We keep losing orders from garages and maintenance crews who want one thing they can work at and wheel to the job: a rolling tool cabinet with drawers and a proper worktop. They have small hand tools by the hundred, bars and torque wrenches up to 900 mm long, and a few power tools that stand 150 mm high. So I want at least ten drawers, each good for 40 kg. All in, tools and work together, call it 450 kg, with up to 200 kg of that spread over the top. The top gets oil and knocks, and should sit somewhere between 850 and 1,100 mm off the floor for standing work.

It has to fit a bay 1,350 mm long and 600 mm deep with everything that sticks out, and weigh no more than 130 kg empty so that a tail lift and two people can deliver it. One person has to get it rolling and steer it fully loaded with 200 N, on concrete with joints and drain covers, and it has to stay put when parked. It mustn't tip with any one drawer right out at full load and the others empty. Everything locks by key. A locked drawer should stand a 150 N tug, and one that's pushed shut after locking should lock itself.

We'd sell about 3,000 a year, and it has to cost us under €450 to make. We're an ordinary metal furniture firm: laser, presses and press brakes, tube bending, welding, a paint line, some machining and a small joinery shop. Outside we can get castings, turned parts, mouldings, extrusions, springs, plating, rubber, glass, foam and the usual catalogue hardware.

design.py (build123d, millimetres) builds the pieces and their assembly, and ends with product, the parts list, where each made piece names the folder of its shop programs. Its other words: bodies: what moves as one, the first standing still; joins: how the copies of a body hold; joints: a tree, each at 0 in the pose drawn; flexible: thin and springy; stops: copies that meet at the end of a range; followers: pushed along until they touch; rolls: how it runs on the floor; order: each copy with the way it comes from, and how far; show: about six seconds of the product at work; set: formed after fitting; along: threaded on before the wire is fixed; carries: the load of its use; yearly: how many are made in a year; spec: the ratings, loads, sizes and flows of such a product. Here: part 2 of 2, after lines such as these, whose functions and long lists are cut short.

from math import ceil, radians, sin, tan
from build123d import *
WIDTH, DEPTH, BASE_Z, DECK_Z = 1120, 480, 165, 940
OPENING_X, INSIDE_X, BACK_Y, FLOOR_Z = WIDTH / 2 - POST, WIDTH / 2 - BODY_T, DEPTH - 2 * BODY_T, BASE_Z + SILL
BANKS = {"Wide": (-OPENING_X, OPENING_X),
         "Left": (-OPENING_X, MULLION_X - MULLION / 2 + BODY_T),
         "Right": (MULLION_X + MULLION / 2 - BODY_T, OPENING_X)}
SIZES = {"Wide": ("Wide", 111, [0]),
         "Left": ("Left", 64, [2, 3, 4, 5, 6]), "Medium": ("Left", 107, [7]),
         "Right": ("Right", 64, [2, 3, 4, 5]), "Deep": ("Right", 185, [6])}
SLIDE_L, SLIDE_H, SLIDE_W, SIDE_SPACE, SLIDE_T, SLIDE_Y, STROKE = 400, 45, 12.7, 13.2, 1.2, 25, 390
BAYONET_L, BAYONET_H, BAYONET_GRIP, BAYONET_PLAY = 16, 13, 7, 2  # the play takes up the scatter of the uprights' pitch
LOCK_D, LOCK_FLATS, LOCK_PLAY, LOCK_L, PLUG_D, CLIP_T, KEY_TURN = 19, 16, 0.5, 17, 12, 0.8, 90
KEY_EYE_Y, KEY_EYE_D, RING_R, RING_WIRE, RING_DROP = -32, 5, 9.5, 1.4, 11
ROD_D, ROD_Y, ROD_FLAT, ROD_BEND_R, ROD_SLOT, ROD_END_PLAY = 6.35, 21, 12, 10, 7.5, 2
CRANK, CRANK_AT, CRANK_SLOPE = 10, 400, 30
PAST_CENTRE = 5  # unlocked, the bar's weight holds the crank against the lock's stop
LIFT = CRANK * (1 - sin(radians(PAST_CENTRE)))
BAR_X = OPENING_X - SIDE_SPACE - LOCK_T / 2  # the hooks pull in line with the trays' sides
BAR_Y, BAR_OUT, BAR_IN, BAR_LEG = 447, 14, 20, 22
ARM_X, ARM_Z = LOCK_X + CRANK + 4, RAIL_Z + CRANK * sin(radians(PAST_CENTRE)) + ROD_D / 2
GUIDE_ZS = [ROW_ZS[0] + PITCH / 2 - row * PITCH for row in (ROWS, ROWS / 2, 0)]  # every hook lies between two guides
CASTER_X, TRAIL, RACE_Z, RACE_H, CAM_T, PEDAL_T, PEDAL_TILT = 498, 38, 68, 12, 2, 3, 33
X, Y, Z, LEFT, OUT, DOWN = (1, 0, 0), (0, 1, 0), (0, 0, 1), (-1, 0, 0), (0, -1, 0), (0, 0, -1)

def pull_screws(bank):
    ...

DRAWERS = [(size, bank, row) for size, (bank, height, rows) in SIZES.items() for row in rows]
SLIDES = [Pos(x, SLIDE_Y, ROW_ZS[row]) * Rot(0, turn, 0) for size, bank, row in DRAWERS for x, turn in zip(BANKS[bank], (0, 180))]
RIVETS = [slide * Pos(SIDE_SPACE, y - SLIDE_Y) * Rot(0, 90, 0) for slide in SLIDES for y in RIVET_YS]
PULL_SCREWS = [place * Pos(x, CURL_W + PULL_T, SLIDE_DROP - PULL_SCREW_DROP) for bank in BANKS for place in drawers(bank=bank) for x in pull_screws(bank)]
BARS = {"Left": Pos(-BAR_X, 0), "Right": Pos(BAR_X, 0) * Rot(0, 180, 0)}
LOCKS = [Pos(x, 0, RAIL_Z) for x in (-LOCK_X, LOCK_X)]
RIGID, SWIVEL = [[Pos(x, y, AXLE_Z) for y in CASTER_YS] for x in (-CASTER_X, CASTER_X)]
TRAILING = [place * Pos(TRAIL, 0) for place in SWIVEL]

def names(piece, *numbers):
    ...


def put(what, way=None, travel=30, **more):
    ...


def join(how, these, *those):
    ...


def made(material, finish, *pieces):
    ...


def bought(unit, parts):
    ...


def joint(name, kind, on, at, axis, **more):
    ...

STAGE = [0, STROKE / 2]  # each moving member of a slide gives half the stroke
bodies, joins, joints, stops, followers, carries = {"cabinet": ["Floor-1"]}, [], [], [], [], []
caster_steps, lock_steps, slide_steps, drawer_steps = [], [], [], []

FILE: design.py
# Casters: two rigid, and two that swivel and have a brake pedal
for n, wheel in enumerate(RIGID + TRAILING, 1):
    bodies[f"wheel {n}"] = [f"Tyre-{n}", f"Hub-{n}"]
    if n <= 2:
        unit, carrier = [f"Rigid fork-{n}", f"Rigid axle-{n}"], "cabinet"
    else:
        k, carrier = n - 2, f"swivel {n - 2}"
        bodies |= {carrier: [f"Swivel fork-{k}", f"Swivel axle-{k}"], f"brake {k}": [f"Brake pedal-{k}"]}
        unit = [f"Swivel plate-{k}", *bodies[carrier], f"Brake pedal-{k}"]
        joints += [joint(carrier, "hinge", "cabinet", SWIVEL[k - 1], Z),
                   joint(f"brake {k}", "hinge", carrier, wheel, Y, range=[0, 2 * PEDAL_TILT], holds_by=[f"Brake pedal-{k}", f"Swivel fork-{k}"])]
    joints += [joint(f"wheel {n}", "hinge", carrier, wheel, Y)]
    bolts = range(4 * n - 3, 4 * n + 1)
    caster_steps += [put(unit + bodies[f"wheel {n}"], DOWN)]
    caster_steps += [put(names(piece, *bolts[i::2]), path=[(0, 0, -22), (0, way, 0)])
                     for piece in ("Caster washer", "Caster bolt") for i, way in enumerate((-60, 60))]

# Locks: the key turns the rod, whose crank lifts the bar out of the drawers' hooks
for n, (side, lock) in enumerate(zip(("Left", "Right"), LOCKS), 1):
    key, bar, spare = (f"{side.lower()} {body}" for body in ("key", "bar", "spare"))
    bodies |= {key: [f"Lock rod-{n}", f"Lock plug-{n}", f"Key blade-{n}", f"Key bow-{n}", f"Key ring-{n}"],
               spare: [f"Key bow-{n + 2}", f"Key blade-{n + 2}"], bar: [f"{side} lock bar-1"]}
    joins += [[f"Key ring-{n}", f"Key bow-{n}", "linked"]]
    # at either end of the turn, the bar's weight holds the plug against a stop inside the lock
    joints += [joint(key, "hinge", "cabinet", lock, OUT, range=[0, KEY_TURN], holds_by=[f"Lock plug-{n}", f"Lock housing-{n}"]),
               joint(spare, "hinge", key, lock * Pos(0, KEY_EYE_Y, -RING_DROP), Y, slack=True),
               joint(bar, "slide", "cabinet", Pos(BAR_X * (2 * n - 3), BAR_Y, ARM_Z), Z, range=[0, LIFT])]
    followers += [{"joint": bar, "between": [f"{side} lock bar-1", f"Lock rod-{n}"], "toward": -1}]
    lock_steps += [put(f"Lock rod-{n}", turn={"at": tuple(lock.position), "axis": OUT, "angle": 90 - PAST_CENTRE},
                       path=[(0, -CRANK_AT - ROD_Y + 5, 0), (0, 0, -CRANK / 2), (0, -80, 0)]),
                   put([f"Lock housing-{n}", *bodies[key][1:], *bodies[spare]], OUT, 40),
                   put(f"Lock clip-{n}", Z), put(f"{side} lock bar-1", Z, DECK_Z - FLOOR_Z)]

# Drawers: each rides on its slides' middle members, the runners, which ride in the cabinet; both locks hold the wide one.
# The cabinet stands with any one drawer out at its rated load. There is no interlock: they are opened one at a time, or it can tip.
rivets = names("Long rivet", 1, 2, 3, 4) + names("Rivet", *range(1, len(RIVETS) - 3))
screws = iter(names("Pull screw", *range(1, len(PULL_SCREWS) + 1)))
for n, (size, bank, row) in enumerate(DRAWERS, 1):
    of_size, of_bank = (sum(d[i] == kind for d in DRAWERS[:n]) for i, kind in enumerate((size, bank)))
    box, face, grip, mat = f"{size} tray-{of_size}", f"{size} front-{of_size}", f"{bank} pull-{of_bank}", f"{bank} liner-{of_bank}"
    hooks, ribs = (names("Hook", 1, 2), names("Tray stiffener", 1, 2)) if size == "Wide" else (names("Hook", n + 1), [])
    drawer, pair, fixings = f"drawer {n}", (2 * n - 1, 2 * n), [next(screws) for x in pull_screws(bank)]
    unlocked = {f"{side.lower()} key": KEY_TURN for side in BARS if bank in (side, "Wide")}
    bodies[drawer] = [box, face, grip, mat, *fixings, *hooks, *ribs, *names("Slide inner", *pair), *rivets[4 * n - 4:4 * n]]
    joins += join("weld", [face, *hooks, *ribs], box)  # spot welds, and a TIG seam of 20 mm at each front ear's top and each hook's heel
    joins += [[mat, box, "rests"]]
    carries += [{"on": [box], "newtons": 440}]
    bench = [put(box), *[put(rib, DOWN) for rib in ribs], put(face, OUT), put(hooks, Y), put(grip, Z), put(fixings, Y)]  # coated before the pull goes on
    for k, inward in zip(pair, (1, -1)):
        outer, middle, inner = (f"Slide {member}-{k}" for member in ("outer", "middle", "inner"))
        supports = [f"{bank} partition-1"] if bank == ("Right" if inward > 0 else "Left") else names("Upright", 2 - inward, 3 - inward)
        tray_rivets, body_rivet = rivets[2 * k - 2:2 * k], f"Long rivet-{k + 4}"
        bodies[f"runner {k}"] = [middle]
        joints += [joint(f"runner {k}", "slide", "cabinet", SLIDES[k - 1], OUT, range=STAGE, after=unlocked | {drawer: STROKE / 2}, holds_by=[middle, outer])]
        stops += [{"joint": f"runner {k}", "at": end, "between": [middle, outer]} for end in STAGE]
        joins += join("stake", [body_rivet], outer, supports[0]) + join("stake", tray_rivets, box, inner)
        slide_steps += [put([outer, middle], path=[(0, -BAYONET_GRIP - BAYONET_PLAY, 0), (20 * inward, 0, 0), (0, -DEPTH, 0)]),
                        put(body_rivet, (inward, 0, 0), 20)]
        bench += [put(inner, (-inward, 0, 0)), put(tray_rivets, (inward, 0, 0), 10)]
    joints += [joint(drawer, "slide", f"runner {k}", SLIDES[k - 1], OUT, range=STAGE, after=unlocked, holds_by=[inner, middle])]
    stops += [{"joint": drawer, "at": end, "between": [inner, middle]} for end in STAGE]
    drawer_steps[:0] = [{"group": drawer, "steps": bench},
                        put(f"@{drawer}", OUT, DEPTH, aside={f"{side} lock bar-1": (0, 0, LIFT) for side in BARS}), put(mat, Z, 20)]

guides = names("Bar guide", *range(1, 2 * len(GUIDE_ZS) + 1))
walls, partitions, beams = ["Left wall-1", "Right wall-1"], ["Left partition-1", "Right partition-1"], names("Floor beam", 1, 2)


def opened(n, share=1):
    return dict.fromkeys((f"drawer {n}", f"runner {2 * n - 1}", f"runner {2 * n}"), share * STROKE / 2)


def keys(angle):
    return {f"{side} {body}": angle for side in ("left", "right") for body in ("key", "spare")}


product = {
    "name": "Twelve-drawer rolling tool cabinet",
    "yearly": 3000,
    "pieces": {
        **made("steel DC01", "black paint", "Left wall", "Right wall", "Back", "Back stiffener", "Floor", "Top", "Rail", "Mullion",
               "Left partition", "Right partition", "Upright", "Bar guide", "Tray stiffener", "Hook", *[f"{size} tray" for size in SIZES]),
        **made("mild steel S235", "black paint", "Caster channel", "Floor beam", "Ballast", "Nut plate", "Handle tube", "Handle bracket",
               *[f"{size} front" for size in SIZES]),
        **made("mild steel S235", "zinc steel", "Lock rod", "Left lock bar", "Right lock bar"),
        **made("aluminium 6063-T6", "#dd2222 paint", *[f"{bank} pull" for bank in BANKS]),
        **made("foam", "black foam", *[f"{bank} liner" for bank in BANKS]),
        **made("maple", "maple", "Worktop"),
        **made("TPE", "black plastic", "Tube cap"),
        **made("ABS", "black plastic", "Badge"),
        **bought("full-extension ball slide 45 x 400 with bayonets, detent and release lever, 54 kg a pair", {
            "Slide outer": ("steel", "zinc steel", 190), "Slide middle": ("steel", "zinc steel", 160), "Slide inner": ("steel", "zinc steel", 110)}),
        **bought("cam lock 19 mm, quarter turn, slotted tail, with two keys on a ring", {
            "Lock housing": ("zinc", "chrome", 22), "Lock plug": ("zinc", "chrome", 24), "Key blade": ("brass", "nickel", 2.7),
            "Key bow": ("PP", "black plastic", 3), "Key ring": ("spring steel", "nickel", 1)}),
        "Lock clip": {"bought": "bowed spring clip for cam lock 19 mm", "material": "spring steel", "finish": "zinc steel", "grams": 3, "flexible": True},
        **bought("plate castor 127 x 48, 300 kg, set of two rigid and two swivel with side brake", {
            "Rigid fork": ("steel", "black paint", 700), "Swivel plate": ("steel", "black paint", 550), "Swivel fork": ("steel", "black paint", 500),
            "Brake pedal": ("steel", "black paint", 50), "Rigid axle": ("steel", "zinc steel", 85), "Swivel axle": ("steel", "zinc steel", 90),
            "Tyre": ("polyurethane", "black plastic", 370), "Hub": ("PP", "chrome", 150)}),
        **{f"{use} nut": {"bought": f"DIN 929 weld nut M{d}", "material": "steel", "finish": "black paint", "grams": grams,
                          "threads": [{"male": False, "d": d, "pitch": pitch, "from": [0, 0, 0], "to": [0, 0, height]}]}
           for use, d, pitch, height, grams in (("Caster", 8, 1.25, 6.5, 6), ("Handle", 6, 1, 5, 3))},
        **bought("DIN 6796 conical spring washer M8", {"Caster washer": ("spring steel", "blackened steel", 3.1)}),
        **bought("DIN 6796 conical spring washer M6", {"Handle washer": ("spring steel", "blackened steel", 1.4)}),
        "Caster bolt": {"bought": "ISO4017 M8x16"},
        "Handle screw": {"bought": "ISO7380 M6x16", "finish": "blackened steel"},
        "Worktop screw": {"bought": "TAPPING 4.2x16"},
        "Pull screw": {"bought": "TAPPING 3.5x6.5"},
        **{name: {"bought": "ISO 15979 steel blind rivet 4 x 6, grip 1 to 3", "material": "steel", "finish": "zinc steel", "grams": 0.9, "set": True}
           for name in ("Rivet", "Long rivet")},  # one part, set in two thicknesses of sheet
    },
    "bodies": bodies,
    "joins": [
        *joins,
        # spot welds; the ends of sill and header are also MIG-welded to the posts
        *join("weld", ["Floor-1", "Top-1", "Back-1", "Rail-1"], *walls),
        *join("weld", ["Floor-1", "Rail-1"], "Mullion-1"),
        *join("weld", ["Floor-1", "Top-1", "Back stiffener-1", *partitions, *guides], "Back-1"),
        *join("weld", [*partitions, *names("Caster channel", 1, 2), *beams], "Floor-1"),
        *join("weld", names("Upright", 1, 2), "Left wall-1"),
        *join("weld", names("Upright", 3, 4) + names("Nut plate", 1, 2), "Right wall-1"),
        # projection welds
        *join("weld", names("Handle nut", 1, 2), "Nut plate-1"),
        *join("weld", names("Handle nut", 3, 4), "Nut plate-2"),
        *join("weld", names("Caster nut", *range(1, 9)), "Caster channel-1"),
        *join("weld", names("Caster nut", *range(9, 17)), "Caster channel-2"),
        # short MIG seams
        *[[f"Caster channel-{n}", wall, "weld"] for n, wall in enumerate(walls, 1)],
        *join("weld", names("Caster channel", 1, 2), *beams),
        ["Ballast-1", beams[1], "weld"],  # through its holes
        *join("weld", guides[:len(GUIDE_ZS)], "Upright-2"),
        *join("weld", guides[len(GUIDE_ZS):], "Upright-4"),
        *join("weld", partitions, "Mullion-1"),
        [*partitions, "weld"],
        *join("weld", names("Handle bracket", 1, 2), "Handle tube-1"),
        # not welded
        *join("press", names("Tube cap", 1, 2), "Handle tube-1"),
        *[[f"Lock clip-{n}", f"Lock housing-{n}", "clamp"] for n in (1, 2)],
        ["Badge-1", "Top-1", "glue"],  # adhesive tape
    ],
    "joints": joints,
    "stops": stops,
    "followers": followers,
    "rolls": {"along": X, "wheels": [[f"wheel {n}", f"Tyre-{n}"] for n in (1, 2, 3, 4)]},

    "order": [
        {"group": "left channel", "steps": [put("Caster channel-1"), put(names("Caster nut", *range(1, 9)), Z)]},
        {"group": "right channel", "steps": [put("Caster channel-2"), put(names("Caster nut", *range(9, 17)), Z)]},
        {"group": "left side", "steps": [put("Left wall-1"), put(names("Upright", 1, 2), X)]},  # a jig pins the uprights by their rivet holes
        *[{"group": f"nut plate {n}", "steps": [put(f"Nut plate-{n}"), put(names("Handle nut", 2 * n - 1, 2 * n), LEFT)]} for n in (1, 2)],
        {"group": "right side", "steps": [put("Right wall-1"), put(["@nut plate 1", "@nut plate 2"], LEFT), put(names("Upright", 3, 4), LEFT)]},
        {"group": "back", "steps": [put("Back-1"), put(["Back stiffener-1", *guides], OUT)]},
        {"group": "handle", "steps": [put("Handle tube-1"), put(names("Handle bracket", 1, 2), LEFT), put("Tube cap-1", OUT), put("Tube cap-2", Y)]},
        put("Floor-1"), put(beams, DOWN, 50), put(partitions[0], Z), put(partitions[1], Z), put("@back", Y, 50), put("Mullion-1", OUT),
        put("@left side", path=[(0, 0, 15), (-60, 0, 0)]), put("@right side", path=[(0, 0, 15), (60, 0, 0)]), put("Rail-1", OUT), put("Top-1", Z, 100),
        put(["@left channel", "@right channel"], DOWN, 50),  # this late, as they cover the floor's laps
        put("Ballast-1", DOWN),  # the body is then coated
        *caster_steps, put("@handle", X), put(names("Handle washer", 1, 2, 3, 4), X), put(names("Handle screw", 1, 2, 3, 4), X), *lock_steps,
        put("Worktop-1", Z), put(names("Worktop screw", *range(1, 7)), path=[(0, 0, -100), (0, -DEPTH, 0)]),
        *slide_steps, *drawer_steps, put("Badge-1", OUT),
    ],

    "show": [
        {"move": {"roll": -150}, "seconds": 1},
        {"move": {**keys(KEY_TURN), "brake 1": 2 * PEDAL_TILT, "brake 2": 2 * PEDAL_TILT}, "seconds": 0.7},
        *[{"move": opened(n, share), "seconds": 0.7} for n in (1, 4, 12) for share in (1, 0)],
        {"move": keys(0), "seconds": 0.5},
    ],
    "carries": [*carries, {"on": ["Worktop-1"], "newtons": 2250}],
    "spec": {
        "size": [1195, None, 960], "grams": 123000,
        "work": [{"drive": f"{side} key", "by": "finger", "out": f"{side} bar", "travel": 9, "newtons": 10} for side in ("left", "right")],
        "loads": [{"on": "Handle tube-1", "newtons": 300, "way": X}, {"on": "Left pull-1", "newtons": 200, "way": OUT}],
    },
}
